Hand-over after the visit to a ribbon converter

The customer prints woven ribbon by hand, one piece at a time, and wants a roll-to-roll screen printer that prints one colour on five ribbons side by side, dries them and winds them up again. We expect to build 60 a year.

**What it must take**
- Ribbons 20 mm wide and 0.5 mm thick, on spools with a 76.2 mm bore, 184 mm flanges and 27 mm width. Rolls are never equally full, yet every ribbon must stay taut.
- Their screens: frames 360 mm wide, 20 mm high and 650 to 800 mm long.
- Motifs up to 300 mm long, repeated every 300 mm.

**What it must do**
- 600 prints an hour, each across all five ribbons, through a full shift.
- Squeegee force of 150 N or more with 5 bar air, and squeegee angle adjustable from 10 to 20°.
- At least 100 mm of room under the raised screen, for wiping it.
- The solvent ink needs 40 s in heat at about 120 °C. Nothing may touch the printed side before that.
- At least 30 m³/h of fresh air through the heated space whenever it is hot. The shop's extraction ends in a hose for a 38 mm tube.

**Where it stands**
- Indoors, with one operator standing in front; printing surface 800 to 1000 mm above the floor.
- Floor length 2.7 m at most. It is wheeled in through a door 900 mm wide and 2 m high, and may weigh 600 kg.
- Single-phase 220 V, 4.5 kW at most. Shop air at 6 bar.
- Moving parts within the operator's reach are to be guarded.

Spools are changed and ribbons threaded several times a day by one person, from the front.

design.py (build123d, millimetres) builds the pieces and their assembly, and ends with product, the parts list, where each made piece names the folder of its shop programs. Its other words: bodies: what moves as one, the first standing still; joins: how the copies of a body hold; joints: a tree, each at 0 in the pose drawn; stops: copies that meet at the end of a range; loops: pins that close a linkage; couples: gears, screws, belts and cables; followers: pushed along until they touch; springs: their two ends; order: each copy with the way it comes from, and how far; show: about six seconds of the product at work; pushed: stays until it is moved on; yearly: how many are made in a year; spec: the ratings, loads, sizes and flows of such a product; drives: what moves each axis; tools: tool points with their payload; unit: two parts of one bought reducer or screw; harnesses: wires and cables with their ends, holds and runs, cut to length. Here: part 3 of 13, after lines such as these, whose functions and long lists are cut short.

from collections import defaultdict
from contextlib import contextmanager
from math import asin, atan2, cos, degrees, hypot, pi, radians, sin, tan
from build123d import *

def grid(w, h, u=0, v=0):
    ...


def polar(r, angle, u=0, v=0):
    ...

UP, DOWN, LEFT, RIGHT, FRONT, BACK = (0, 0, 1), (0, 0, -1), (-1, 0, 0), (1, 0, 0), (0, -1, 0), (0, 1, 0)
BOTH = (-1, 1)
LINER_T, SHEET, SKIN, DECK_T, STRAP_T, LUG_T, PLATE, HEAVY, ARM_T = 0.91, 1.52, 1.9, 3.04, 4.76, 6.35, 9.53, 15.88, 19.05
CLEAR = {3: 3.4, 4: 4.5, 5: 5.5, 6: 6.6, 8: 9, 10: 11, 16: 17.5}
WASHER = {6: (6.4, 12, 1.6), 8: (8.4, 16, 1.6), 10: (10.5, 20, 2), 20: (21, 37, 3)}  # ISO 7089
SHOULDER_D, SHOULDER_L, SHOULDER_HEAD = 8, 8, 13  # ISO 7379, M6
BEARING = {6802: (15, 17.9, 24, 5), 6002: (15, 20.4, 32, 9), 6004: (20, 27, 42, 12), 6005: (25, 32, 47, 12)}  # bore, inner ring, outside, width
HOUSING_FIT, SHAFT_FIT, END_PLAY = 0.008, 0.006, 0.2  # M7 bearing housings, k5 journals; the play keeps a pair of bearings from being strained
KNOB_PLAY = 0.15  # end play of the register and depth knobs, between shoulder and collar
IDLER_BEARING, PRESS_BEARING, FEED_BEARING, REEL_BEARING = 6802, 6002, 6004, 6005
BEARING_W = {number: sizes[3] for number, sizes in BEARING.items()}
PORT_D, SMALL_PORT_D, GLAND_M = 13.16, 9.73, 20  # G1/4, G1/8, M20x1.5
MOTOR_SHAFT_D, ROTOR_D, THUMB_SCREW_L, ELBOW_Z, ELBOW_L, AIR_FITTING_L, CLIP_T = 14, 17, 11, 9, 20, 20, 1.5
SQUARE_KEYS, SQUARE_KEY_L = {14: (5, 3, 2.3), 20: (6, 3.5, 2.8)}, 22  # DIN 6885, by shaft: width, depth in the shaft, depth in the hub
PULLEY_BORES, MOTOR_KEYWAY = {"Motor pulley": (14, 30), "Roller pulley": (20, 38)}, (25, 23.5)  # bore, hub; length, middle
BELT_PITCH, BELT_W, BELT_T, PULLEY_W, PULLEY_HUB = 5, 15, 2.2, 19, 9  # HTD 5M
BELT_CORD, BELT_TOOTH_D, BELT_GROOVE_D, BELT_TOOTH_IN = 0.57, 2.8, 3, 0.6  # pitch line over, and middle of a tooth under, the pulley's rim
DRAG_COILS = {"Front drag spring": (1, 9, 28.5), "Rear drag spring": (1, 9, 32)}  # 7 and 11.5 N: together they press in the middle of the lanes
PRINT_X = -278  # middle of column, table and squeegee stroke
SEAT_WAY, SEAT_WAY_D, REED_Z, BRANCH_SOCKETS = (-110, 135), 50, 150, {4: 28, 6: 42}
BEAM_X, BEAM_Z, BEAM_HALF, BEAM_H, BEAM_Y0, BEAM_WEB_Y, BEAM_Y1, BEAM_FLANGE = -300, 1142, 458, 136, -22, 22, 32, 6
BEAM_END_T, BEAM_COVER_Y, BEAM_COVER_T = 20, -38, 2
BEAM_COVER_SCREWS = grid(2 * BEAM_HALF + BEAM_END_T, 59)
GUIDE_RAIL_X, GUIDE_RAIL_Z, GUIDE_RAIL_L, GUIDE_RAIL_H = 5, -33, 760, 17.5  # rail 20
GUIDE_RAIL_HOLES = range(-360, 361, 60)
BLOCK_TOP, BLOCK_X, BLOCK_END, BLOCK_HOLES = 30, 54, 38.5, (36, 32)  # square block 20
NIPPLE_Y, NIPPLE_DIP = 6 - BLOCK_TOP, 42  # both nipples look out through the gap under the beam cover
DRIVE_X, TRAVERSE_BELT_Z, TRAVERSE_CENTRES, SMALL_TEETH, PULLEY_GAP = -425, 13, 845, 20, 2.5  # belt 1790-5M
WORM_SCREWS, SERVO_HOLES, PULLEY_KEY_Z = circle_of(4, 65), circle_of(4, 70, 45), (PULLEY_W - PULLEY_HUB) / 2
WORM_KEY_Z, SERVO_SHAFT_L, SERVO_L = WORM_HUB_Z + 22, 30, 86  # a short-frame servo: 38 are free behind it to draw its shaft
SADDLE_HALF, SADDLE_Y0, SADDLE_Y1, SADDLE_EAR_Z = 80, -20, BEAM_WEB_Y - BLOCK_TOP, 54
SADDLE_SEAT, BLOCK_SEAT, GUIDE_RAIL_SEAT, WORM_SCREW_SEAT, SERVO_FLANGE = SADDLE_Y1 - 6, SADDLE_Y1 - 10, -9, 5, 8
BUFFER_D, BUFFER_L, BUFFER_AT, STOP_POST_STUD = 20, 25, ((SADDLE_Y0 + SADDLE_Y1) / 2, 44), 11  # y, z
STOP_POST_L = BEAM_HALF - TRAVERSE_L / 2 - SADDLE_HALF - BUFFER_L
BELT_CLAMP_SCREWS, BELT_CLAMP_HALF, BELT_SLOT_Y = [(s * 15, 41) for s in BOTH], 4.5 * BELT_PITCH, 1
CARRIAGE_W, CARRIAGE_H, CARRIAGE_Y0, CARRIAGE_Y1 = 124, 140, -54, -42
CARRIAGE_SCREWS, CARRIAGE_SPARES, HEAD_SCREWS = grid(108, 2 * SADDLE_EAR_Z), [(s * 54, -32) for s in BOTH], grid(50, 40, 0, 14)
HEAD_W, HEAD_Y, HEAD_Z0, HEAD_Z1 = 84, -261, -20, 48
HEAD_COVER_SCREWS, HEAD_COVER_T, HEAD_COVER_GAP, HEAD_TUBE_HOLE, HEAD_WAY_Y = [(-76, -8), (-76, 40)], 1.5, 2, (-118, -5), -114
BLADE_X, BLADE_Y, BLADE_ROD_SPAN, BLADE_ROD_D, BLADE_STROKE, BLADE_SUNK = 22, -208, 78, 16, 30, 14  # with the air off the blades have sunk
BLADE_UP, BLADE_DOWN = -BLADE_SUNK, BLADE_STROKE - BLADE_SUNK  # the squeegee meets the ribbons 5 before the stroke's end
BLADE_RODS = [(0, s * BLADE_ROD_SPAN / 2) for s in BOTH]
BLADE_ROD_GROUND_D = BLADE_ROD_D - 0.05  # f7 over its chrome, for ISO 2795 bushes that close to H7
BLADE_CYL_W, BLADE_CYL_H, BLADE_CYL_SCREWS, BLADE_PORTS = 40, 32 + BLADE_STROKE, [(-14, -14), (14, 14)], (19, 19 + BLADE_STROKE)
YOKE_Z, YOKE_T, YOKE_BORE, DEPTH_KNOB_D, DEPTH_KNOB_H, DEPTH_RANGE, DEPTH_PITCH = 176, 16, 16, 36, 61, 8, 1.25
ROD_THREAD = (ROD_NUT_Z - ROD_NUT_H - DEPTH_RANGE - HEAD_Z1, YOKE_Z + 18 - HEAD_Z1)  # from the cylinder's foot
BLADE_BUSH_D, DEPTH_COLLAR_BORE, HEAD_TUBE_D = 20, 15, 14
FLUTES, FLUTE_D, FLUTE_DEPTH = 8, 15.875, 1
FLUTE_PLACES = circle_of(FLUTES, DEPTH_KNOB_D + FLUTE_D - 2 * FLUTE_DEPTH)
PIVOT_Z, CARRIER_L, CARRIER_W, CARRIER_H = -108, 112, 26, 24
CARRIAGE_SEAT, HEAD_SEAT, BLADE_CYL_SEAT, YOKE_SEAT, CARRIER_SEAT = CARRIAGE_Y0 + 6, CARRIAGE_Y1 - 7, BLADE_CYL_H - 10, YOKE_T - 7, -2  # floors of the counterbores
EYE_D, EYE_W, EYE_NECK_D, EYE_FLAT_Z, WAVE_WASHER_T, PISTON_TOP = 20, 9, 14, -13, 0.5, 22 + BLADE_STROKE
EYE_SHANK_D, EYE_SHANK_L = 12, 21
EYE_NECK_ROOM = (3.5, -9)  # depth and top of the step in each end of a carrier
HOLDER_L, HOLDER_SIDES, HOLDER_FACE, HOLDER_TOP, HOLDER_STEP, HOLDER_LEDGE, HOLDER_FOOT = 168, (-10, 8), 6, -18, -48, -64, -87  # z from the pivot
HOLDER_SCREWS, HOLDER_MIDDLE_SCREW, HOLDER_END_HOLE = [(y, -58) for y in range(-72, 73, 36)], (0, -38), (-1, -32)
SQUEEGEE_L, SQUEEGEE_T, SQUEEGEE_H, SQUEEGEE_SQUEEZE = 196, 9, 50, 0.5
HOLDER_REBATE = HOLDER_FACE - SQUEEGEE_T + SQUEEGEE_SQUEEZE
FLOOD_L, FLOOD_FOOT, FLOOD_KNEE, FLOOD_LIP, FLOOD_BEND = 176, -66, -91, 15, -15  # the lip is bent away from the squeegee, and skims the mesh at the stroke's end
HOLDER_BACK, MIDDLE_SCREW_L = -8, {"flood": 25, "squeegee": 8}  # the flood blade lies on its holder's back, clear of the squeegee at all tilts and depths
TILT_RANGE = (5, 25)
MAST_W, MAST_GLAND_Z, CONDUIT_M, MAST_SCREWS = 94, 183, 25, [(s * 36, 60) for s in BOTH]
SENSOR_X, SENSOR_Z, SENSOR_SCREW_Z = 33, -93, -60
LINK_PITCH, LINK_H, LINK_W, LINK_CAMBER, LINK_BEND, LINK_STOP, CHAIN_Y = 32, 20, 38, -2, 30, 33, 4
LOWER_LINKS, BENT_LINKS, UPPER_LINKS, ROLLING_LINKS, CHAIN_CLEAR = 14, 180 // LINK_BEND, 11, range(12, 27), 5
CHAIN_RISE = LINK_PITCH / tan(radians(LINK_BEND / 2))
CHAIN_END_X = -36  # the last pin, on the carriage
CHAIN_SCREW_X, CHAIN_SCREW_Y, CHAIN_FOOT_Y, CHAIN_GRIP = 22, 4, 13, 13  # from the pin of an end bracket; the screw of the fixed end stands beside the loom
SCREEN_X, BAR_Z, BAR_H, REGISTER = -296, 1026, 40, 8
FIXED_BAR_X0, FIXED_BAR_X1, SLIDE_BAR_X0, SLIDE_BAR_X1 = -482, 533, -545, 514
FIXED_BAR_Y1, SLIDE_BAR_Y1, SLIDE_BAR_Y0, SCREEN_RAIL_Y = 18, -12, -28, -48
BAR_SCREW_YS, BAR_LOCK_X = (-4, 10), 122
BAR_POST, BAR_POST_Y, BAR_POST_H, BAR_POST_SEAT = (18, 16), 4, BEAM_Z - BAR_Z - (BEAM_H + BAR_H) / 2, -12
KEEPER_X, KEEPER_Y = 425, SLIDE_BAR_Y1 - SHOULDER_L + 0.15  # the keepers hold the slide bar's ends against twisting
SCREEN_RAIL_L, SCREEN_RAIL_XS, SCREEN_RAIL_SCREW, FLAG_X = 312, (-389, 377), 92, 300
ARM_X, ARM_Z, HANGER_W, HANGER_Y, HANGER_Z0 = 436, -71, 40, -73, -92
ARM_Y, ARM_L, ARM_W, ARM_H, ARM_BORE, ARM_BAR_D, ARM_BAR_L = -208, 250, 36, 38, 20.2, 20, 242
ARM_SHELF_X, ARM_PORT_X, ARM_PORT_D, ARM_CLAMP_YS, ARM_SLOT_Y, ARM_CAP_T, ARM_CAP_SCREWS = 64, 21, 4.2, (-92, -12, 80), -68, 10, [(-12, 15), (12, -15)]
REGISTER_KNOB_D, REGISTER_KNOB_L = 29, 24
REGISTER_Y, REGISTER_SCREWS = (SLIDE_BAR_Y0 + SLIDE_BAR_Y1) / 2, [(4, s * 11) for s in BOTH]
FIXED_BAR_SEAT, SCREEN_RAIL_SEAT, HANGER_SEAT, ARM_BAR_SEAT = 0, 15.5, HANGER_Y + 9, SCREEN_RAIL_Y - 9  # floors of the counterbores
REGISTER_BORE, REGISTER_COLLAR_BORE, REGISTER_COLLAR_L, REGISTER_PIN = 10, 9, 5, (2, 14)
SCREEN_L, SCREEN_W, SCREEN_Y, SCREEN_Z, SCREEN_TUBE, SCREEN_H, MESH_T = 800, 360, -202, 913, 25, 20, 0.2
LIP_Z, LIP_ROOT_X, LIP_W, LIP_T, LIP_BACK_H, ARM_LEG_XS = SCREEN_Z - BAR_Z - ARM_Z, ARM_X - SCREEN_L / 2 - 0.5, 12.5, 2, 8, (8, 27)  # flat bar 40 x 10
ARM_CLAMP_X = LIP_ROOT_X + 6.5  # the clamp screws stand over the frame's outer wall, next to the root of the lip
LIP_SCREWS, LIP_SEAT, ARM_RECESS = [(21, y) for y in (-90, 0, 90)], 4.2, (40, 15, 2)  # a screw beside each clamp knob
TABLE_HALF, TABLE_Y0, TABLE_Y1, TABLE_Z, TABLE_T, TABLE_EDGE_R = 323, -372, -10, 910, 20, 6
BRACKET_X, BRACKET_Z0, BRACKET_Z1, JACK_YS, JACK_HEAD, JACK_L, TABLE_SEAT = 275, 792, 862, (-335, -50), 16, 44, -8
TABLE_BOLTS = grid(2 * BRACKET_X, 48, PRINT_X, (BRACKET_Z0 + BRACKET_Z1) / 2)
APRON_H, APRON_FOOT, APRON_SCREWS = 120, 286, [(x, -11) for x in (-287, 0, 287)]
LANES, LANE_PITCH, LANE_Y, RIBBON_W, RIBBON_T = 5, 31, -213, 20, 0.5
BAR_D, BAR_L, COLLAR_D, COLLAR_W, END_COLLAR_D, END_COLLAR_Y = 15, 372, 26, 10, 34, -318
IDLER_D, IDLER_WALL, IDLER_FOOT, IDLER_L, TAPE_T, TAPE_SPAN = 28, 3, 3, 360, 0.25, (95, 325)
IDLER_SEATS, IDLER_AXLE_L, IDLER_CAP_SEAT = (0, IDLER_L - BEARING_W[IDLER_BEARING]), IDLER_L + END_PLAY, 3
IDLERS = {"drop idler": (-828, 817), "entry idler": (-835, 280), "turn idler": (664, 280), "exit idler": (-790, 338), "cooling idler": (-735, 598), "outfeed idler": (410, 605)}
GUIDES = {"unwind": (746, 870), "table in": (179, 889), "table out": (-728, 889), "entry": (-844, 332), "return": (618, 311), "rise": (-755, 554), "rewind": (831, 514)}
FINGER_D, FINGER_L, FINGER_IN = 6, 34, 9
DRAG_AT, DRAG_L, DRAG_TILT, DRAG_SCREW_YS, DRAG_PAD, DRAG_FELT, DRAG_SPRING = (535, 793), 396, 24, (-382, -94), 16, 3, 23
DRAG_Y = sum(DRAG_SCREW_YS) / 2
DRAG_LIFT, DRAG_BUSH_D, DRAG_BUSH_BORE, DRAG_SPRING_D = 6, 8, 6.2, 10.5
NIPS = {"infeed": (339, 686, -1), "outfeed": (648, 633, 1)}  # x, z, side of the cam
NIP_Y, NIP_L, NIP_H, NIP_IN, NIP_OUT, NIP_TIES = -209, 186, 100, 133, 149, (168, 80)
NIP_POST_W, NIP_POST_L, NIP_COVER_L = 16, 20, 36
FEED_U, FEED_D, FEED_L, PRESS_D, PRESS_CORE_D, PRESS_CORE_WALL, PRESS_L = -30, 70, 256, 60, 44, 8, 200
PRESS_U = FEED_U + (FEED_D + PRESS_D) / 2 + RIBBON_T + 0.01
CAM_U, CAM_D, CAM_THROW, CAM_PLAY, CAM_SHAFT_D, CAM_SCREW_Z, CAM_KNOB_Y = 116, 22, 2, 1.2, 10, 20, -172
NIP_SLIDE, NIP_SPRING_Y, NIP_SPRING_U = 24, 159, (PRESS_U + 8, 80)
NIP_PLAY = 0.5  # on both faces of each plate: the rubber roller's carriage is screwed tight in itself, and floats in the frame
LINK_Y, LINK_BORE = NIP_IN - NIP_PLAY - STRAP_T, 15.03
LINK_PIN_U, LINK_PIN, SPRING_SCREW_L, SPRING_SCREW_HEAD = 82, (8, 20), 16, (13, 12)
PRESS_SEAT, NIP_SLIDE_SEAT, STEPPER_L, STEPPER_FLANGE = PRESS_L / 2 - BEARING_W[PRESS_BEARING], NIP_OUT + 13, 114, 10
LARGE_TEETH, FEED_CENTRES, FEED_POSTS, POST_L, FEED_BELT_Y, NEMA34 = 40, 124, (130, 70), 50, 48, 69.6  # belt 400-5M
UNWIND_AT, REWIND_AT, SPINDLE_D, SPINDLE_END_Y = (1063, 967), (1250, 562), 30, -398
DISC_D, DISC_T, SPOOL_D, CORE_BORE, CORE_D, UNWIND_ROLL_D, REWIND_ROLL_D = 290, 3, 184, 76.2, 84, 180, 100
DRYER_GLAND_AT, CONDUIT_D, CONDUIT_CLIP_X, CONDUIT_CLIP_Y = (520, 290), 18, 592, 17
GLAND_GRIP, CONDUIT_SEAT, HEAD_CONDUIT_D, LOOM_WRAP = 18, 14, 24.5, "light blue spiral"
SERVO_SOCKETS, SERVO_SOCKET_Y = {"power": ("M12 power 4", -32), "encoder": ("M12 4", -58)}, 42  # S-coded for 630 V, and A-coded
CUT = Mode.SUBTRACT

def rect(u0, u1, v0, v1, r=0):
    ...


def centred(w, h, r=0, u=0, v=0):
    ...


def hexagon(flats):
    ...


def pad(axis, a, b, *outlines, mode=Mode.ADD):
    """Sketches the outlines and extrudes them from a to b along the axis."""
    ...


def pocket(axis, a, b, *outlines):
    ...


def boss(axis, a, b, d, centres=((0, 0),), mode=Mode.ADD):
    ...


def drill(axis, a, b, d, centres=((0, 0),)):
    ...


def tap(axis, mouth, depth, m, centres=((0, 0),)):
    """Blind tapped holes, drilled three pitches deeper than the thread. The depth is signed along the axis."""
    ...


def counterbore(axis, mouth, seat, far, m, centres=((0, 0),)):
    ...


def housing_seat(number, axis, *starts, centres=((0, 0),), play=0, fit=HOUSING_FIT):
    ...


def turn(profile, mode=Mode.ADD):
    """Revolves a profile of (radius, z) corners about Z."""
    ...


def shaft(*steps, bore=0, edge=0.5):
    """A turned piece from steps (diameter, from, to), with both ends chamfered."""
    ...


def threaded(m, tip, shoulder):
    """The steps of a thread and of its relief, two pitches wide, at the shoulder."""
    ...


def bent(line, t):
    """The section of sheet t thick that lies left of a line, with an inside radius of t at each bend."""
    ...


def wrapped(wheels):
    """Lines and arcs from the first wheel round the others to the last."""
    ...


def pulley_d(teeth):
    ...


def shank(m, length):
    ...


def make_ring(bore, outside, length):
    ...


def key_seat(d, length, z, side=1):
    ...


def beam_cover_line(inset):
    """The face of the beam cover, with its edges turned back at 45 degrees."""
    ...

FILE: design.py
def make_beam_cover():
    with BuildPart() as p:
        pad("X", -BEAM_HALF - BEAM_END_T, BEAM_HALF + BEAM_END_T, beam_cover_line(0) + beam_cover_line(BEAM_COVER_T)[::-1])
        drill("Y", BEAM_COVER_Y, BEAM_COVER_Y + BEAM_COVER_T, CLEAR[4], BEAM_COVER_SCREWS)
    return p.part


def guide_rail_section(play=0):
    half = [(0, 10), (-6, 10), (-9, 6.5), (-11, 6.5), (-14, 10), (-GUIDE_RAIL_H - play, 10)]
    return [(y, z + play) for y, z in half] + [(y, -z - play) for y, z in half[::-1]]


def make_guide_rail():
    with BuildPart() as p:
        pad("X", -GUIDE_RAIL_L / 2, GUIDE_RAIL_L / 2, guide_rail_section())
        drill("Y", -GUIDE_RAIL_H, 0, 6, [(x, 0) for x in GUIDE_RAIL_HOLES])
        drill("Y", -GUIDE_RAIL_H, GUIDE_RAIL_SEAT, 9.5, [(x, 0) for x in GUIDE_RAIL_HOLES])
    return p.part


def make_guide_block():
    with BuildPart() as p:
        for half, inset in ((25, 0), (36.5, 0.5), (BLOCK_END, 1.5)):  # body, ball returns, wipers
            pad("X", -half, half, rect(inset - BLOCK_TOP, -4.6, inset - 22, 22 - inset))
        pocket("X", -39, 39, guide_rail_section(0.04))
        drill("X", BLOCK_END - 6, BLOCK_END, 6, [(NIPPLE_Y, 0)])  # M6x0.75 for the grease nipple
        drill("Y", -BLOCK_TOP, 7 - BLOCK_TOP, 5, grid(*BLOCK_HOLES))
    return p.part


def make_grease_nipple():
    """DIN 71412 C: its head looks toward +x."""
    with BuildPart() as p:
        shank(6, 5)
        pad("Z", 0, 13, centred(9, 9, 1.5))
        boss("X", 0, 10, 4.5, [(0, 8.5)])
        boss("X", 10, 14, 6.5, [(0, 8.5)])
    return p.part


def make_saddle():
    """Rides on both blocks; its four ears reach out above and below the beam cover."""
    with BuildPart() as p:
        pad("Y", SADDLE_Y0, SADDLE_Y1, centred(2 * SADDLE_HALF, 2 * SADDLE_EAR_Z + 10))
        pad("Y", CARRIAGE_Y1, SADDLE_Y0, *[centred(16, 10, 0, x, z) for x, z in CARRIAGE_SCREWS])
        counterbore("Y", SADDLE_Y0, BLOCK_SEAT, SADDLE_Y1, 5, [c for s in BOTH for c in grid(*BLOCK_HOLES, s * BLOCK_X, GUIDE_RAIL_Z)])
        counterbore("Y", SADDLE_Y0, SADDLE_SEAT, SADDLE_Y1, 5, BELT_CLAMP_SCREWS)
        tap("Y", CARRIAGE_Y1, 12, 5, CARRIAGE_SCREWS)
    return p.part


def belt_run():
    """The height of the toothed side of the belt's upper run."""
    return TRAVERSE_BELT_Z + pulley_d(SMALL_TEETH) / 2


def belt_grooves():
    return [(k * BELT_PITCH, belt_run() - BELT_TOOTH_IN) for k in range(-4, 5)]


def make_belt_clamp():
    run = belt_run()
    with BuildPart() as p:
        pad("X", -BELT_CLAMP_HALF, BELT_CLAMP_HALF, rect(SADDLE_Y1, 18, run - 7, 48))
        drill("Y", BELT_SLOT_Y, 18, BELT_GROOVE_D, belt_grooves())  # HTD 5M
        pocket("X", -BELT_CLAMP_HALF, BELT_CLAMP_HALF, rect(BELT_SLOT_Y, 18, run, run + BELT_T))
        tap("Y", SADDLE_Y1, 12, 5, BELT_CLAMP_SCREWS)
    return p.part


def make_stop_post():
    """Stands on an end plate of the beam, and holds a buffer in line with the saddle."""
    with BuildPart() as p:
        pad("Z", 0, STOP_POST_L, hexagon(17))
        shaft(*threaded(8, -STOP_POST_STUD, 0), (8, 0, 4), edge=0.8)
        tap("Z", STOP_POST_L, -12, 6)
    return p.part


def make_buffer():
    with BuildPart() as p:
        shaft((BUFFER_D, 0, BUFFER_L))
        shank(6, 10)
    return p.part


def motor_case(w, length, spigot, holes, hole, shaft_d, flange):
    """A square motor with its face on z = 0, relieved at the corners behind the flange."""
    pad("Z", -length, 0, centred(w, w, 4))
    pocket("Z", -length, -flange, *[centred(24, 24, 5, u * (1 + 6 / abs(u)), v * (1 + 6 / abs(v))) for u, v in holes])
    boss("Z", 0, spigot[1], spigot[0])
    drill("Z", -flange, 0, hole, holes)
    drill("Z", -40, spigot[1], shaft_d + 0.1)


def make_motor_shaft(length):
    with BuildPart() as p:
        shaft((ROTOR_D, -39.95, -20.05), (MOTOR_SHAFT_D, -20.05, length))  # rotor and bearings
        key_seat(MOTOR_SHAFT_D, *MOTOR_KEYWAY)  # keyed shaft 14
    return p.part


def make_servo_shaft():
    d = MOTOR_SHAFT_D
    with BuildPart() as p:
        shaft((d, -39.95, SERVO_SHAFT_L))
        pocket("Z", 4, SERVO_SHAFT_L, rect(-d, d, d / 2 - 1, d))  # flat that drives the worm
    return p.part


def make_traverse_servo():
    with BuildPart() as p:
        motor_case(60, SERVO_L, (50, 3), SERVO_HOLES, CLEAR[5], MOTOR_SHAFT_D, SERVO_FLANGE)  # servo 60
        sockets = [(0, z) for _, z in SERVO_SOCKETS.values()]
        boss("Y", -SERVO_SOCKET_Y, -30, 18, sockets)
        drill("Y", -SERVO_SOCKET_Y, 9 - SERVO_SOCKET_Y, 12, sockets)
        boss("Y", 1 - SERVO_SOCKET_Y, 9 - SERVO_SOCKET_Y, 8, sockets)  # M12 sockets
    return p.part

def make_idler_pulley_hub():
    with BuildPart() as p:
        shaft((18, -PULLEY_GAP, -0.05), (14, -0.05, PULLEY_W + 0.05), (18, PULLEY_W + 0.05, PULLEY_W + 1), bore=8.2, edge=0)
    return p.part


def link_end(x, outer):
    """A chain link's cheeks about a pin at x: the outer pair is bored, the inner pair carries the pins."""
    face = LINK_W / 2 - (0 if outer else 2.1)
    toward = -1 if outer else 1
    for s in BOTH:
        pad("Y", s * face, s * (face - 2), [(x + toward * 13, -LINK_H / 2), (x + toward * 13, LINK_H / 2), (x - toward * LINK_H / 2, LINK_H / 2, LINK_H / 2), (x - toward * LINK_H / 2, -LINK_H / 2, LINK_H / 2)])
        if outer:
            drill("Y", s * face, s * (face - 2), 7, [(x, 0)])
        else:
            boss("Y", s * face, s * (face + 1.8), 6.9, [(x, 0)])


def link_frame(x0, x1):
    pad("X", x0, x1, centred(LINK_W, LINK_H))
    pocket("X", x0, x1, centred(LINK_W - 8.2, LINK_H - 4))


def make_chain_link():
    with BuildPart() as p:
        link_frame(11, LINK_PITCH - 11)
        link_end(0, False)
        link_end(LINK_PITCH, True)
    return p.part


def make_chain_bracket(outer):
    """End bracket with a tongue for one screw, on the outside of the chain's bend."""
    s = -1 if outer else 1
    with BuildPart() as p:
        pad("X", s * 11, s * 15, centred(LINK_W, LINK_H))
        drill("X", s * 11, s * 15, 16)  # split clamp that takes the strain of the loom
        link_end(0, outer)
        pad("Z", -LINK_H / 2 - (0 if outer else CHAIN_CLEAR), (2 if outer else 4) - LINK_H / 2, rect(s * 15, s * 29, -LINK_W / 2, LINK_W / 2))
        drill("Z", -LINK_H, 0, CLEAR[4] if outer else 4, [(s * CHAIN_SCREW_X, CHAIN_FOOT_Y if outer else CHAIN_SCREW_Y)])
    return p.part


# ======================================================================== carriage and blades
def make_carriage_plate():
    with BuildPart() as p:
        pad("Y", CARRIAGE_Y0, CARRIAGE_Y1, centred(CARRIAGE_W, CARRIAGE_H, 2))
        counterbore("Y", CARRIAGE_Y0, CARRIAGE_SEAT, CARRIAGE_Y1, 5, CARRIAGE_SCREWS + CARRIAGE_SPARES)
        counterbore("Y", CARRIAGE_Y1, HEAD_SEAT, CARRIAGE_Y0, 6, HEAD_SCREWS)
        drill("Y", CARRIAGE_Y0, CARRIAGE_Y1, 4, MAST_SCREWS + [(s * SENSOR_X, SENSOR_SCREW_Z) for s in BOTH])  # M4
    return p.part


def make_head_block():
    with BuildPart() as p:
        pad("Z", HEAD_Z0, HEAD_Z1, [(-HEAD_W / 2, HEAD_Y, 2), (HEAD_W / 2, HEAD_Y, 2), (HEAD_W / 2, CARRIAGE_Y0), (-HEAD_W / 2, CARRIAGE_Y0)])
        pocket("Z", HEAD_Z0, HEAD_Z1, centred(56, 52, 12, 0, HEAD_WAY_Y))  # way for tubes and sensor leads
        drill("X", -HEAD_W, HEAD_W, HEAD_TUBE_D, [HEAD_TUBE_HOLE])
        tap("Y", CARRIAGE_Y0, -18, 6, HEAD_SCREWS)
        for s in BOTH:
            drill("Z", HEAD_Z0, HEAD_Z1, BLADE_BUSH_D, [(s * BLADE_X, BLADE_Y + y) for _, y in BLADE_RODS])  # H7 for the bushes
            tap("Z", HEAD_Z1, -11, 4, [(s * (BLADE_X + x), BLADE_Y + s * y) for x, y in BLADE_CYL_SCREWS])
            tap("X", s * HEAD_W / 2, -s * 8, 5, HEAD_COVER_SCREWS)
    return p.part


def make_head_cover():
    x, y, back = HEAD_W / 2 + HEAD_COVER_T, HEAD_Y - HEAD_COVER_T, CARRIAGE_Y0 - HEAD_COVER_GAP
    with BuildPart() as p:
        pad("Z", HEAD_Z0, HEAD_Z1, bent([(-x, back), (-x, y), (x, y), (x, back)], HEAD_COVER_T))
        drill("X", -x, x, CLEAR[5], HEAD_COVER_SCREWS)
        drill("X", -x, x, HEAD_TUBE_D, [HEAD_TUBE_HOLE])
    return p.part


def make_head_grommet():
    with BuildPart() as p:
        shaft((HEAD_TUBE_D + 0.1, -15, 0), (HEAD_TUBE_D + 3, 0, 1), bore=12, edge=0.3)
    return p.part


def make_blade_cylinder():
    """Compact cylinder 25 x 30; its ports look toward +x."""
    with BuildPart() as p:
        pad("Z", 0, BLADE_CYL_H, centred(BLADE_CYL_W, BLADE_CYL_W, 5))
        turn([(0, 12), (12.5, 12), (12.5, PISTON_TOP), (6.05, PISTON_TOP), (6.05, BLADE_CYL_H), (0, BLADE_CYL_H)], CUT)
        pad("Z", PISTON_TOP, BLADE_CYL_H, *[centred(12, 2, 0, 0, s * 6.03) for s in BOTH])  # the nose keeps the rod from turning
        counterbore("Z", BLADE_CYL_H, BLADE_CYL_SEAT, 0, 4, BLADE_CYL_SCREWS)
        drill("X", BLADE_CYL_W / 2 - 5, BLADE_CYL_W / 2, 5, [(0, z) for z in BLADE_PORTS])
    return p.part


def make_blade_piston_rod():
    """The lock nut, run right down, meets the shoulder under the thread."""
    top = PISTON_TOP - BLADE_SUNK
    with BuildPart() as p:
        shaft((24.9, 12 + BLADE_DOWN, top), (12, top, ROD_THREAD[0]), (10, *ROD_THREAD))
        pocket("Z", top, BLADE_CYL_H + BLADE_DOWN + 2, *[centred(12, 2, 0, 0, s * 6) for s in BOTH])
    return p.part


def make_throttle(m):
    """Elbow speed controller: thread below z = 0, needle on top, push-in socket toward +x."""
    with BuildPart() as p:
        shaft((m, -4, 0), (m + 7, 0, 16), (5, 16, 22), (9, 22, 27))
        boss("X", 0, 20, 11, [(0, ELBOW_Z)])
        drill("X", 8, 20, 6, [(0, ELBOW_Z)])
    return p.part


def make_lift_pressure_valve():
    """A speed controller with a regulator, which lowers the head with 1 bar."""
    with BuildPart() as p:
        add(make_throttle(SMALL_PORT_D))
        boss("X", -24, 0, 15, [(0, ELBOW_Z)])
        boss("X", -34, -24, 11, [(0, ELBOW_Z)])
    return p.part


def make_lift_check_valve():
    """Holds the head up when the air fails; the lowering line opens it by the pilot socket on top."""
    with BuildPart() as p:
        shaft((SMALL_PORT_D, -4, 0), (17, 0, 30), (11, 30, 40))
        boss("X", 0, 20, 11, [(0, ELBOW_Z)])
        drill("X", 8, 20, 6, [(0, ELBOW_Z)])
        drill("Z", 30, 40, 4)
    return p.part


def make_pilot_branch():
    """Plugs into the lift's throttle, and takes the lowering line and the check valve's pilot line."""
    with BuildPart() as p:
        boss("X", 8, 22, 6.05, [(0, ELBOW_Z)])
        boss("X", 22, 49, 12, [(0, ELBOW_Z)])
        for d, x in BRANCH_SOCKETS.items():
            boss("Z", 9, 28, d + 5, [(x, 0)])
            drill("Z", 16, 28, d, [(x, 0)])
            drill("Z", 9, 16, 3, [(x, 0)])
        drill("X", 8, 45, 4, [(0, ELBOW_Z)])
    return p.part


def make_blade_rod():
    length = YOKE_Z - PIVOT_Z - CARRIER_H / 2
    with BuildPart() as p:
        shaft((BLADE_ROD_GROUND_D, 0, length))
        tap("Z", 0, 16, 6)
        tap("Z", length, -16, 6)
    return p.part


def make_yoke():
    with BuildPart() as p:
        pad("Z", 0, YOKE_T, centred(28, BLADE_ROD_SPAN + 24, 4))
        drill("Z", 0, YOKE_T, YOKE_BORE)
        counterbore("Z", YOKE_T, YOKE_SEAT, 0, 6, BLADE_RODS)
    return p.part


def make_depth_knob():
    """A nut on the piston rod, whose neck turns in the yoke."""
    r, neck, seat, journal = DEPTH_KNOB_D / 2, -YOKE_T - KNOB_PLAY, (DEPTH_COLLAR_BORE + 0.02) / 2, (YOKE_BORE - 0.06) / 2
    with BuildPart() as p:
        turn([(0, neck - 6), (seat, neck - 6), (seat, neck), (journal, neck), (journal, 0), (r, 0), (r, DEPTH_KNOB_H - 17), (r - 6, DEPTH_KNOB_H, 2), (0, DEPTH_KNOB_H)])
        drill("Z", neck - 6, 14, 10)  # M10x1.25
        drill("Z", 14, 20, 8.8)
        drill("Z", 0, DEPTH_KNOB_H, FLUTE_D, FLUTE_PLACES)  # radius of the finger flutes
    return p.part


def make_depth_collar():
    with BuildPart() as p:
        shaft((24, 0, 6), bore=DEPTH_COLLAR_BORE)
        drill("X", 0, 12, 3, [(0, 3)])  # M3
    return p.part


def make_blade_carrier():
    """The two slopes of its underside stop the blade holder at the ends of its tilt."""
    r, x, top, (steep, flat) = -HOLDER_TOP - 0.05, CARRIER_W / 2, CARRIER_H / 2, TILT_RANGE
    left, right = [(s * x, (s * x * sin(radians(a)) - r) / cos(radians(a)), 1) for s, a in zip(BOTH, TILT_RANGE)]
    ridge = polar(r / cos(radians(flat - steep) / 2), (steep + flat) / 2 - 90)
    with BuildPart() as p:
        pad("Y", -CARRIER_L / 2, CARRIER_L / 2, [(x, top, 3), (-x, top, 3), left, (*ridge, r), right])
        counterbore("Z", HOLDER_TOP - 2, CARRIER_SEAT, CARRIER_H / 2, 6, BLADE_RODS)
        for s in BOTH:
            drill("Y", s * CARRIER_L / 2, s * BLADE_ROD_SPAN / 2, 8)  # M8 for the tilt screws
            pocket("Y", s * CARRIER_L / 2, s * (CARRIER_L / 2 - EYE_NECK_ROOM[0]), rect(-x, x, -CARRIER_H, EYE_NECK_ROOM[1]))
    return p.part


def make_eye_pin():
    """The eye's axis is y. Its plain shank is pressed into the holder up to the neck, so that the blade's moment bends no thread."""
    with BuildPart() as p:
        shaft((EYE_SHANK_D + 0.04, HOLDER_TOP - EYE_SHANK_L, HOLDER_TOP), (EYE_NECK_D, HOLDER_TOP, 0), edge=1)
        Sphere(EYE_D / 2)
        pocket("Z", EYE_FLAT_Z, EYE_D, *[centred(2 * EYE_D, EYE_D, v=s * (EYE_W + EYE_D) / 2) for s in BOTH])
        drill("Y", -EYE_W, EYE_W, 8.2)
    return p.part


def blade_holder(ledge, foot):
    left, right = HOLDER_SIDES
    heel = [(HOLDER_FACE, ledge), (HOLDER_FACE, HOLDER_STEP)] if ledge < HOLDER_STEP else []
    pad("Y", -HOLDER_L / 2, HOLDER_L / 2, [(left, HOLDER_TOP, 1), (left, HOLDER_STEP, 1), (HOLDER_BACK, HOLDER_STEP), (HOLDER_BACK, foot, 1), (HOLDER_REBATE, foot), (HOLDER_REBATE, ledge),
                                           *heel, (right, HOLDER_STEP, 1), (right, HOLDER_TOP, 1)])
    drill("X", left, right, 5, HOLDER_SCREWS + [HOLDER_MIDDLE_SCREW])  # M5
    for s in BOTH:
        drill("Y", s * HOLDER_L / 2, s * (HOLDER_L / 2 - 12), 5, [HOLDER_END_HOLE])  # M5
    drill("Z", HOLDER_TOP, HOLDER_TOP - EYE_SHANK_L - 2, EYE_SHANK_D, [(0, s * (CARRIER_L / 2 + EYE_W / 2)) for s in BOTH])  # H7 for the eye pins


def make_squeegee_holder():
    with BuildPart() as p:
        blade_holder(HOLDER_LEDGE, HOLDER_FOOT)
    return p.part


def make_flood_holder():
    with BuildPart() as p:
        blade_holder(HOLDER_STEP, FLOOD_FOOT)
    return p.part


def make_blade_strip():
    """Screwed tight on the holder, it pinches the squeegee under the ledge."""
    with BuildPart() as p:
        pad("X", 0, 5, rect(-HOLDER_L / 2, HOLDER_L / 2, HOLDER_FOOT, HOLDER_STEP - 1))
        drill("X", 0, 5, CLEAR[5], HOLDER_SCREWS)
    return p.part


def make_squeegee():
    with BuildPart() as p:
        pad("X", -SQUEEGEE_T, 0, rect(-SQUEEGEE_L / 2, SQUEEGEE_L / 2, HOLDER_LEDGE - SQUEEGEE_H, HOLDER_LEDGE))  # squeegee strip 9 x 50
    return p.part


def make_flood_blade():
    with BuildPart() as p:
        line = [(0, HOLDER_STEP), (0, FLOOD_KNEE), polar(FLOOD_LIP, FLOOD_BEND - 90, 0, FLOOD_KNEE)]
        pad("Y", -FLOOD_L / 2, FLOOD_L / 2, bent(line, SHEET))
        drill("X", 0, SHEET, CLEAR[5], HOLDER_SCREWS[1::2])
    return p.part


def make_chain_mast():
    top = BEAM_H / 2 + LINK_H + CHAIN_RISE + CHAIN_CLEAR + SKIN
    with BuildPart() as p:
        pad("X", -MAST_W / 2, MAST_W / 2, bent([(CHAIN_Y + LINK_W / 2, top), (CARRIAGE_Y0 - SKIN, top), (CARRIAGE_Y0 - SKIN, HEAD_Z1 + 3)], SKIN))
        pad("Z", top - SKIN, top, rect(CHAIN_END_X - 30, 0, CHAIN_Y - LINK_W / 2, CHAIN_Y + LINK_W / 2))
        drill("Z", top - SKIN, top, CLEAR[4], [(CHAIN_END_X - CHAIN_SCREW_X, CHAIN_Y + CHAIN_SCREW_Y)])
        drill("Y", CARRIAGE_Y0 - SKIN, CARRIAGE_Y0, CLEAR[4], MAST_SCREWS)
        drill("Y", CARRIAGE_Y0 - SKIN, CARRIAGE_Y0, CONDUIT_M + 0.5, [(0, MAST_GLAND_Z)])
    return p.part


def make_conduit_fitting():
    with BuildPart() as p:
        shaft((CONDUIT_M, -9, 0), (38, 0, 8), (32, 8, 13), (36, 13, 24), (30, 24, 30), bore=CONDUIT_D + 0.5)  # its stepped socket takes both conduits
        drill("Z", CONDUIT_SEAT, 30, HEAD_CONDUIT_D)
    return p.part


def make_stroke_sensor():
    with BuildPart() as p:
        pad("Y", -20, 0, rect(-10, 10, 0, 23, 1))
        pad("Y", -4, 0, rect(-6, 6, 23, SENSOR_SCREW_Z - SENSOR_Z + 6))
        drill("Y", -4, 0, CLEAR[4], [(0, SENSOR_SCREW_Z - SENSOR_Z)])
    return p.part


# ======================================================================== screen holder
def make_fixed_bar():
    with BuildPart() as p:
        pad("X", FIXED_BAR_X0, FIXED_BAR_X1, rect(SLIDE_BAR_Y1, FIXED_BAR_Y1, -BAR_H / 2, BAR_H / 2))
        counterbore("Z", -BAR_H / 2, FIXED_BAR_SEAT, BAR_H / 2, 6, [(BEAM_X - SCREEN_X + s * (BEAM_HALF + BEAM_END_T / 2), y) for s in BOTH for y in BAR_SCREW_YS])
        drill("Y", SLIDE_BAR_Y1, FIXED_BAR_Y1, 8, [(s * BAR_LOCK_X, 0) for s in BOTH])  # M8
        drill("Y", SLIDE_BAR_Y1, FIXED_BAR_Y1, 6, [(s * KEEPER_X, 0) for s in BOTH])  # M6
        counterbore("Z", -BAR_H / 2, BAR_POST_SEAT, BAR_H / 2, 6, [(0, BAR_POST_Y)])
        tap("X", FIXED_BAR_X1, -14, 5, REGISTER_SCREWS)
    return p.part


def make_bar_post():
    """Hangs the middle of the fixed bar from the beam."""
    with BuildPart() as p:
        pad("Z", 0, BAR_POST_H, centred(*BAR_POST))
        drill("Z", 0, BAR_POST_H, CLEAR[6])
        drill("Y", -BAR_POST[1] / 2, 0, 5, [(0, BAR_POST_H / 2)])  # M5 for the set screw that locks its bolt
    return p.part


def make_slide_bar():
    with BuildPart() as p:
        pad("X", SLIDE_BAR_X0, SLIDE_BAR_X1, rect(SLIDE_BAR_Y0, SLIDE_BAR_Y1, -BAR_H / 2, BAR_H / 2))
        pocket("Y", SLIDE_BAR_Y0, SLIDE_BAR_Y1, *[centred(2 * REGISTER + 8.1, 8.1, 4.05, s * BAR_LOCK_X) for s in BOTH])
        for w, floor in ((SHOULDER_D + 0.2, SLIDE_BAR_Y1), (SHOULDER_HEAD + 1, KEEPER_Y)):
            pocket("Y", SLIDE_BAR_Y0, floor, *[centred(2 * REGISTER + w + 1, w, w / 2, s * KEEPER_X) for s in BOTH])
        drill("Y", SLIDE_BAR_Y0, SLIDE_BAR_Y1, 5, [(x + s * SCREEN_RAIL_SCREW, 0) for x in SCREEN_RAIL_XS for s in BOTH])  # M5
        tap("X", SLIDE_BAR_X1, -30, 8, [(REGISTER_Y, 0)])
    return p.part


def make_register_block():
    with BuildPart() as p:
        pad("X", 0, ARM_CAP_T, rect(SLIDE_BAR_Y0 + 0.5, FIXED_BAR_Y1, -BAR_H / 2, BAR_H / 2, 2))
        drill("X", 0, ARM_CAP_T, REGISTER_BORE, [(REGISTER_Y, 0)])
        drill("X", 0, ARM_CAP_T, CLEAR[5], REGISTER_SCREWS)
    return p.part


def make_register_knob():
    """Knurled knob, journal, seat for its collar and M8 lead screw in one."""
    neck = -ARM_CAP_T - KNOB_PLAY
    with BuildPart() as p:
        shaft(*threaded(8, -45, neck - REGISTER_COLLAR_L), (REGISTER_COLLAR_BORE + 0.02, neck - REGISTER_COLLAR_L, neck), (REGISTER_BORE - 0.05, neck, 0),
              (20, 0, 14), (REGISTER_KNOB_D, 14, 14 + REGISTER_KNOB_L), edge=1)
        drill("Y", -5, 5, REGISTER_PIN[0], [(0, neck - REGISTER_COLLAR_L / 2)])
    return p.part


def make_register_collar():
    with BuildPart() as p:
        shaft((REGISTER_PIN[1], 0, REGISTER_COLLAR_L), bore=REGISTER_COLLAR_BORE)
        drill("Y", -8, 8, REGISTER_PIN[0], [(0, REGISTER_COLLAR_L / 2)])
    return p.part


def make_wing_knob():
    with BuildPart() as p:
        shaft((30, 0, 14), (14, 14, 20), edge=1)
        pad("Y", -3, 3, [(-14, 4), (14, 4), (27, 12, 2), (27, 19, 2), (-27, 19, 2), (-27, 12, 2)])
        shank(8, 35)
    return p.part


def make_screen_rail():
    """20 x 40 extrusion with one T-slot; y = 0 is its front."""
    depth = SLIDE_BAR_Y0 - SCREEN_RAIL_Y
    with BuildPart() as p:
        pad("X", -SCREEN_RAIL_L / 2, SCREEN_RAIL_L / 2, rect(0, depth, -BAR_H / 2, BAR_H / 2, 1.5))
        pocket("X", -SCREEN_RAIL_L / 2, SCREEN_RAIL_L / 2, rect(0, 4, -5.1, 5.1), rect(3, 10, -10, 10))
        counterbore("Y", 10, SCREEN_RAIL_SEAT, depth, 5, [(s * SCREEN_RAIL_SCREW, 0) for s in BOTH])
    return p.part


def make_slot_nut(m):
    with BuildPart() as p:
        pad("Y", 3, 9, centred(22, 19, 1))
        drill("Y", 3, 9, m)
    return p.part


def make_stroke_flag():
    """Reaches to the middle of the sensor, which passes 2 above it."""
    with BuildPart() as p:
        pad("Y", -HEAVY, 0, centred(18, BAR_H + 2, 1))
        drill("Y", -HEAVY, 0, CLEAR[5])
    return p.part


def make_arm_hanger():
    with BuildPart() as p:
        pad("Y", HANGER_Y, SCREEN_RAIL_Y, rect(-HANGER_W / 2, HANGER_W / 2, HANGER_Z0, 18, 3))
        pad("Y", SCREEN_RAIL_Y, SCREEN_RAIL_Y + 2.5, centred(HANGER_W, 10))  # tongue in the slot
        counterbore("Y", HANGER_Y, HANGER_SEAT, SCREEN_RAIL_Y + 3, 8)
        counterbore("Y", SCREEN_RAIL_Y, ARM_BAR_SEAT, HANGER_Y, 8, [(0, ARM_Z)])
        drill("Y", HANGER_Y, HANGER_Y + 8, ARM_BAR_D, [(0, ARM_Z)])
    return p.part


def make_arm_bar():
    with BuildPart() as p:
        shaft((ARM_BAR_D - 0.05, -8, ARM_BAR_L), edge=1)
        tap("Z", -8, 22, 8)
        tap("Z", ARM_BAR_L, -28, 8)
        drill("X", -ARM_BAR_D, ARM_BAR_D, 4, [(0, HANGER_Y - ARM_Y - ARM_SLOT_Y)])  # M4 for the guide screw
    return p.part


def screen_arm(side):
    """A sleeve on the arm bar, with a shelf for the clamp screws and a leg for the jaw under the screen. side points to the screen."""
    x, z, foot, (heel, toe) = ARM_W / 2, ARM_H / 2, LIP_Z + LIP_BACK_H, ARM_LEG_XS
    section = [(-x, -z, 1), (heel, -z, 1), (heel, foot), (toe, foot), (toe, z - 8, 2), (ARM_SHELF_X, z - 8), (ARM_SHELF_X, z, 1), (-x, z, 1)]
    pad("Y", -ARM_L / 2, ARM_L / 2, [(side * c[0], *c[1:]) for c in section])
    drill("Y", -ARM_L / 2, ARM_L / 2, ARM_BORE)
    drill("Y", -ARM_L / 2, ARM_L / 2, ARM_PORT_D, [(side * ARM_PORT_X, 0)])  # screw port of the extrusion
    drill("Z", z - 8, z, 8, [(side * ARM_CLAMP_X, y) for y in ARM_CLAMP_YS])  # M8
    drill("X", -side * x, 0, 8)  # M8 for the lock knob
    pocket("X", -side * x, 0, centred(2 * REGISTER + 7.1, 7.1, 3.55, ARM_SLOT_Y))
    pocket("X", -side * x, side * (ARM_RECESS[2] - x), centred(*ARM_RECESS[:2], 4, ARM_SLOT_Y))
    tap("Z", foot, 15, 6, [(side * u, y) for u, y in LIP_SCREWS])
    tap("Y", -ARM_L / 2, 17, 4, ARM_CAP_SCREWS)


def make_left_screen_arm():
    with BuildPart() as p:
        screen_arm(1)
    return p.part


def make_right_screen_arm():
    with BuildPart() as p:
        screen_arm(-1)
    return p.part


def make_screen_lip():
    """A solid steel jaw. Only the ledge under the frame is thin, so that it passes over table and ribbons when a short screen is held."""
    heel, tip = ARM_LEG_XS[0], LIP_ROOT_X + LIP_W
    with BuildPart() as p:
        pad("Y", -ARM_L / 2, ARM_L / 2, [(heel, -LIP_T), (tip, -LIP_T), (tip, 0), (LIP_ROOT_X, 0), (LIP_ROOT_X, LIP_BACK_H), (heel, LIP_BACK_H)])
        counterbore("Z", -LIP_T, LIP_SEAT, LIP_BACK_H, 6, LIP_SCREWS)
    return p.part


def make_arm_cap():
    with BuildPart() as p:
        pad("Z", 0, ARM_CAP_T, centred(ARM_W, ARM_H, 2))
        drill("Z", 0, ARM_CAP_T, REGISTER_BORE)
        drill("Z", 0, ARM_CAP_T, CLEAR[4], ARM_CAP_SCREWS)
    return p.part


def make_screen_frame():
    with BuildPart() as p:
        pad("Z", 0, SCREEN_H, centred(SCREEN_L, SCREEN_W, 2))
        pocket("Z", 0, SCREEN_H, centred(SCREEN_L - 2 * SCREEN_TUBE, SCREEN_W - 2 * SCREEN_TUBE))
    return p.part


def make_screen_mesh():
    with BuildPart() as p:
        pad("Z", 0, MESH_T, centred(SCREEN_L, SCREEN_W, 2))
    return p.part


# ======================================================================== table
def make_table():
    with BuildPart() as p:
        pad("Y", TABLE_Y0, TABLE_Y1, [(-TABLE_HALF, -TABLE_T), (TABLE_HALF, -TABLE_T), (TABLE_HALF, 0, TABLE_EDGE_R), (-TABLE_HALF, 0, TABLE_EDGE_R)])
        counterbore("Z", 0, TABLE_SEAT, -TABLE_T, 6, [(s * BRACKET_X, y) for s in BOTH for y in JACK_YS])
        tap("Y", TABLE_Y0, 14, 6, APRON_SCREWS)
    return p.part


def make_table_bracket():
    with BuildPart() as p:
        pad("X", -HEAVY / 2, HEAVY / 2, rect(TABLE_Y0 + 1, 0, BRACKET_Z0 - BRACKET_Z1, 0))
        tap("Y", 0, -24, 8, [(0, z - BRACKET_Z1) for _, z in TABLE_BOLTS[:2]])
        tap("Z", 0, -22, 10, [(0, y) for y in JACK_YS])
    return p.part


def make_table_jack():
    """Levels the table; z = 0 is the table's underside."""
    with BuildPart() as p:
        pad("Z", -JACK_HEAD, 0, hexagon(17))
        shaft(*threaded(10, -JACK_L, -JACK_HEAD), (10, -JACK_HEAD, 4 - JACK_HEAD), edge=1)
        tap("Z", 0, -10, 6)
    return p.part


def make_apron():
    with BuildPart() as p:
        pad("Y", -SKIN, 0, [(TABLE_HALF, -2), (-TABLE_HALF, -2), (-TABLE_HALF, -28, 10), (-APRON_FOOT, -2 - APRON_H, 20), (APRON_FOOT, -2 - APRON_H, 20), (TABLE_HALF, -28, 10)])
        drill("Y", -SKIN, 0, CLEAR[6], APRON_SCREWS)
    return p.part


# ======================================================================== bars and idlers
def wall_bar(length):
    shaft((BAR_D, 0, length), edge=1)
    tap("Z", 0, 20, 8)


def make_guide_bar():
    with BuildPart() as p:
        wall_bar(BAR_L)
    return p.part


def make_drag_bar():
    with BuildPart() as p:
        wall_bar(DRAG_L)
        drill("Y", -BAR_D, BAR_D, 6, [(0, -y) for y in DRAG_SCREW_YS])  # M6
    return p.part


def make_drag_pad():
    with BuildPart() as p:
        pad("Y", -DRAG_L - DRAG_Y, DRAG_L + DRAG_Y, rect(-DRAG_PAD / 2, DRAG_PAD / 2, 0, DRAG_PAD))
        drill("Z", 0, DRAG_PAD, DRAG_BUSH_D, [(0, y - DRAG_Y) for y in DRAG_SCREW_YS])  # H7
        drill("Z", 0, DRAG_PAD, 6)  # M6 for the lifting knob
    return p.part


def make_drag_bush():
    """Guides the pad on its screw, and meets the knob when the pad is lifted for threading."""
    with BuildPart() as p:
        shaft((DRAG_BUSH_D - 0.04, 0, DRAG_PAD + DRAG_SPRING - DRAG_LIFT), bore=DRAG_BUSH_BORE, edge=0.3)
    return p.part


def make_drag_felt():
    with BuildPart() as p:
        pad("Z", -DRAG_FELT, 0, centred(DRAG_PAD, 250))
    return p.part


def make_drag_spring(name):
    return make_ring(DRAG_SPRING_D - 2 * DRAG_COILS[name][0], DRAG_SPRING_D, DRAG_SPRING)


def make_lane_collar():
    with BuildPart() as p:
        shaft((COLLAR_D, -COLLAR_W / 2, COLLAR_W / 2), bore=BAR_D + 0.1)
        drill("X", 0, COLLAR_D, 4)  # M4
    return p.part


def make_end_collar():
    with BuildPart() as p:
        shaft((END_COLLAR_D, -COLLAR_W / 2, COLLAR_W / 2), bore=BAR_D + 0.1)
        drill("X", 0, END_COLLAR_D, 4)  # M4
        drill("X", -END_COLLAR_D, 0, FINGER_D + 0.1)  # for a guide finger
    return p.part


def make_thumb_screw():
    with BuildPart() as p:
        shaft((4, -THUMB_SCREW_L, 0), (9, 0, 7))
    return p.part


def make_guide_finger():
    with BuildPart() as p:
        shaft((FINGER_D, -FINGER_IN, FINGER_L))
    return p.part


def make_idler_foot():
    """Lies between wall and axle, and bears on the inner ring of the rear bearing."""
    with BuildPart() as p:
        shaft((24, 0, IDLER_FOOT - 1), (17.5, IDLER_FOOT - 1, IDLER_FOOT), bore=WASHER[8][0], edge=0.3)
    return p.part


def make_idler_axle():
    with BuildPart() as p:
        wall_bar(IDLER_AXLE_L)  # seats 6802
        tap("Z", IDLER_AXLE_L, -16, 6)
    return p.part


def make_idler_tube():
    with BuildPart() as p:
        shaft((IDLER_D, 0, IDLER_L), bore=IDLER_D - 2 * IDLER_WALL)
        housing_seat(IDLER_BEARING, "Z", *IDLER_SEATS)  # housing seat 6802
    return p.part


def make_idler_cap():
    with BuildPart() as p:
        shaft((17.5, 0, 1), (IDLER_D, 1, 9))
        counterbore("Z", 9, IDLER_CAP_SEAT, 0, 6)
    return p.part

def ribbon_wheels():
    """What a ribbon runs over, from reel to reel: x, z and radius, negative where it turns clockwise."""
    bar, idler, (tie_u, tie_z) = BAR_D / 2, IDLER_D / 2 + TAPE_T, (v / 2 for v in NIP_TIES)
    nips = {name: [(x - hand * tie_u, z + tie_z, -hand * bar), (x + hand * FEED_U, z, -FEED_D / 2), (x + hand * PRESS_U, z, PRESS_D / 2)] for name, (x, z, hand) in NIPS.items()}
    return [(*UNWIND_AT, 1 - UNWIND_ROLL_D / 2), (*GUIDES["unwind"], bar), (*DRAG_AT, bar), *nips["infeed"], (*GUIDES["table in"], bar),
            *[(PRINT_X - s * (TABLE_HALF - TABLE_EDGE_R), TABLE_Z - TABLE_EDGE_R, TABLE_EDGE_R) for s in BOTH], (*GUIDES["table out"], bar), (*IDLERS["drop idler"], idler), (*GUIDES["entry"], bar),
            (*IDLERS["entry idler"], idler), (*IDLERS["turn idler"], idler), (*GUIDES["return"], bar), (*IDLERS["exit idler"], -idler), (*GUIDES["rise"], -bar),
            (*IDLERS["cooling idler"], -idler), (*IDLERS["outfeed idler"], idler), *nips["outfeed"], (*GUIDES["rewind"], bar), (*REWIND_AT, REWIND_ROLL_D / 2 - 1)]


def make_ribbon():
    wheels = [(x, z, r if r > 0 else r - RIBBON_T) for x, z, r in ribbon_wheels()]
    left, right = wrapped(wheels), wrapped([(x, z, r + RIBBON_T) for x, z, r in wheels])
    with BuildPart() as p:
        with BuildSketch(Plane.XZ.offset(-RIBBON_W / 2)):
            add(Face(Wire([*left, Edge.make_line(left[-1] @ 1, right[-1] @ 1), *right[::-1], Edge.make_line(right[0] @ 0, left[0] @ 0)])))
        extrude(amount=RIBBON_W, dir=FRONT)
        boss("Y", -RIBBON_W / 2, RIBBON_W / 2, UNWIND_ROLL_D, [UNWIND_AT])
        boss("Y", -RIBBON_W / 2, RIBBON_W / 2, REWIND_ROLL_D, [REWIND_AT])
        drill("Y", -RIBBON_W, RIBBON_W, CORE_D, [UNWIND_AT, REWIND_AT])
    return p.part


# ======================================================================== nips
def make_nip_plate():
    """The rear plate; turned over, it is the front one."""
    with BuildPart() as p:
        pad("Y", NIP_IN, NIP_OUT, centred(NIP_L, NIP_H))
        drill("Y", NIP_IN, NIP_OUT, CLEAR[8], grid(*NIP_TIES))
        drill("Y", NIP_IN, NIP_OUT, 36, [(FEED_U, 0)])
        housing_seat(FEED_BEARING, "Y", NIP_IN, centres=[(FEED_U, 0)], play=END_PLAY)  # housing seat 6004
        pocket("Y", NIP_IN, NIP_OUT, rect(PRESS_U - NIP_SLIDE / 2 - 2, PRESS_U + NIP_SLIDE / 2 + 2 * CAM_THROW, -NIP_SLIDE / 2, NIP_SLIDE / 2, 4))
        drill("Y", NIP_IN, NIP_OUT, LINK_PIN[0], [(LINK_PIN_U, 0)])  # H7
        tap("X", NIP_L / 2, -14, 5, [((NIP_IN + NIP_OUT) / 2, s * CAM_SCREW_Z) for s in BOTH])
    return p.part


def nip_post(length):
    pad("Y", 0, length, centred(NIP_POST_W, NIP_H))
    drill("Y", 0, length, CLEAR[8], [(0, s * NIP_TIES[1] / 2) for s in BOTH])
    for s in BOTH:
        drill("Z", s * NIP_H / 2, s * NIP_TIES[1] / 2, 4, [(0, length / 2)])  # M4 for the cover
    drill("X", -NIP_POST_W, NIP_POST_W, 12, [(NIP_SPRING_Y - NIP_OUT, 0)])  # M12 for the spring screw


def make_nip_spacer():
    with BuildPart() as p:
        nip_post(-NIP_Y - NIP_OUT)
    return p.part


def make_nip_front_post():
    with BuildPart() as p:
        nip_post(NIP_POST_L)
    return p.part


def make_tie_bar():
    with BuildPart() as p:
        wall_bar(2 * NIP_IN)
        tap("Z", 2 * NIP_IN, -20, 8)
    return p.part


def make_feed_roller():
    """z runs toward the wall, through which the journal reaches its pulley."""
    d, seat, end = BEARING[FEED_BEARING][0], NIP_IN + BEARING_W[FEED_BEARING], FEED_BELT_Y + PULLEY_HUB + 1 - NIP_Y
    with BuildPart() as p:
        shaft((d + SHAFT_FIT, -seat, -NIP_IN), (26, -NIP_IN, -FEED_L / 2), (FEED_D, -FEED_L / 2, FEED_L / 2), (26, FEED_L / 2, NIP_IN),
              (d + SHAFT_FIT, NIP_IN, seat), (d - 0.02, seat, end), edge=1)  # seats 6004
        key_seat(d, SQUARE_KEY_L, FEED_BELT_Y - PULLEY_KEY_Z - NIP_Y, -1)  # keyed shaft 20
    return p.part


def make_pressure_core():
    with BuildPart() as p:
        shaft((PRESS_CORE_D, -PRESS_L / 2, PRESS_L / 2), bore=PRESS_CORE_D - 2 * PRESS_CORE_WALL, edge=0)
        housing_seat(PRESS_BEARING, "Z", -PRESS_L / 2, PRESS_SEAT, play=END_PLAY)  # housing seat 6002
    return p.part


def make_pressure_cover():
    with BuildPart() as p:
        shaft((PRESS_D, -PRESS_L / 2, PRESS_L / 2), bore=PRESS_CORE_D, edge=1)
    return p.part


def make_pressure_axle():
    d, end = BEARING[PRESS_BEARING][0], NIP_IN + 10
    with BuildPart() as p:
        shaft((d, -end, -PRESS_SEAT), (19, -PRESS_SEAT, PRESS_SEAT), (d, PRESS_SEAT, end))  # seats 6002
        for s in BOTH:
            tap("Z", s * end, -s * 19, 6)
    return p.part


def make_axle_sleeve():
    with BuildPart() as p:
        shaft((20, 0, LINK_Y - PRESS_L / 2), bore=15.1)
    return p.part


def make_nip_slide():
    with BuildPart() as p:
        pad("Y", NIP_IN - NIP_PLAY, NIP_OUT + NIP_PLAY, centred(NIP_SLIDE, NIP_SLIDE - 0.1, 4))
        pad("Y", NIP_OUT + NIP_PLAY, NIP_OUT + NIP_POST_L, centred(NIP_SLIDE, 36, 4))
        drill("Y", NIP_IN - 1, NIP_IN + 11, 15)
        counterbore("Y", NIP_OUT + NIP_POST_L, NIP_SLIDE_SEAT, NIP_IN, 6)
        drill("X", NIP_SPRING_U[0] - PRESS_U, NIP_SLIDE, 10.5, [(NIP_SPRING_Y, 0)])
    return p.part
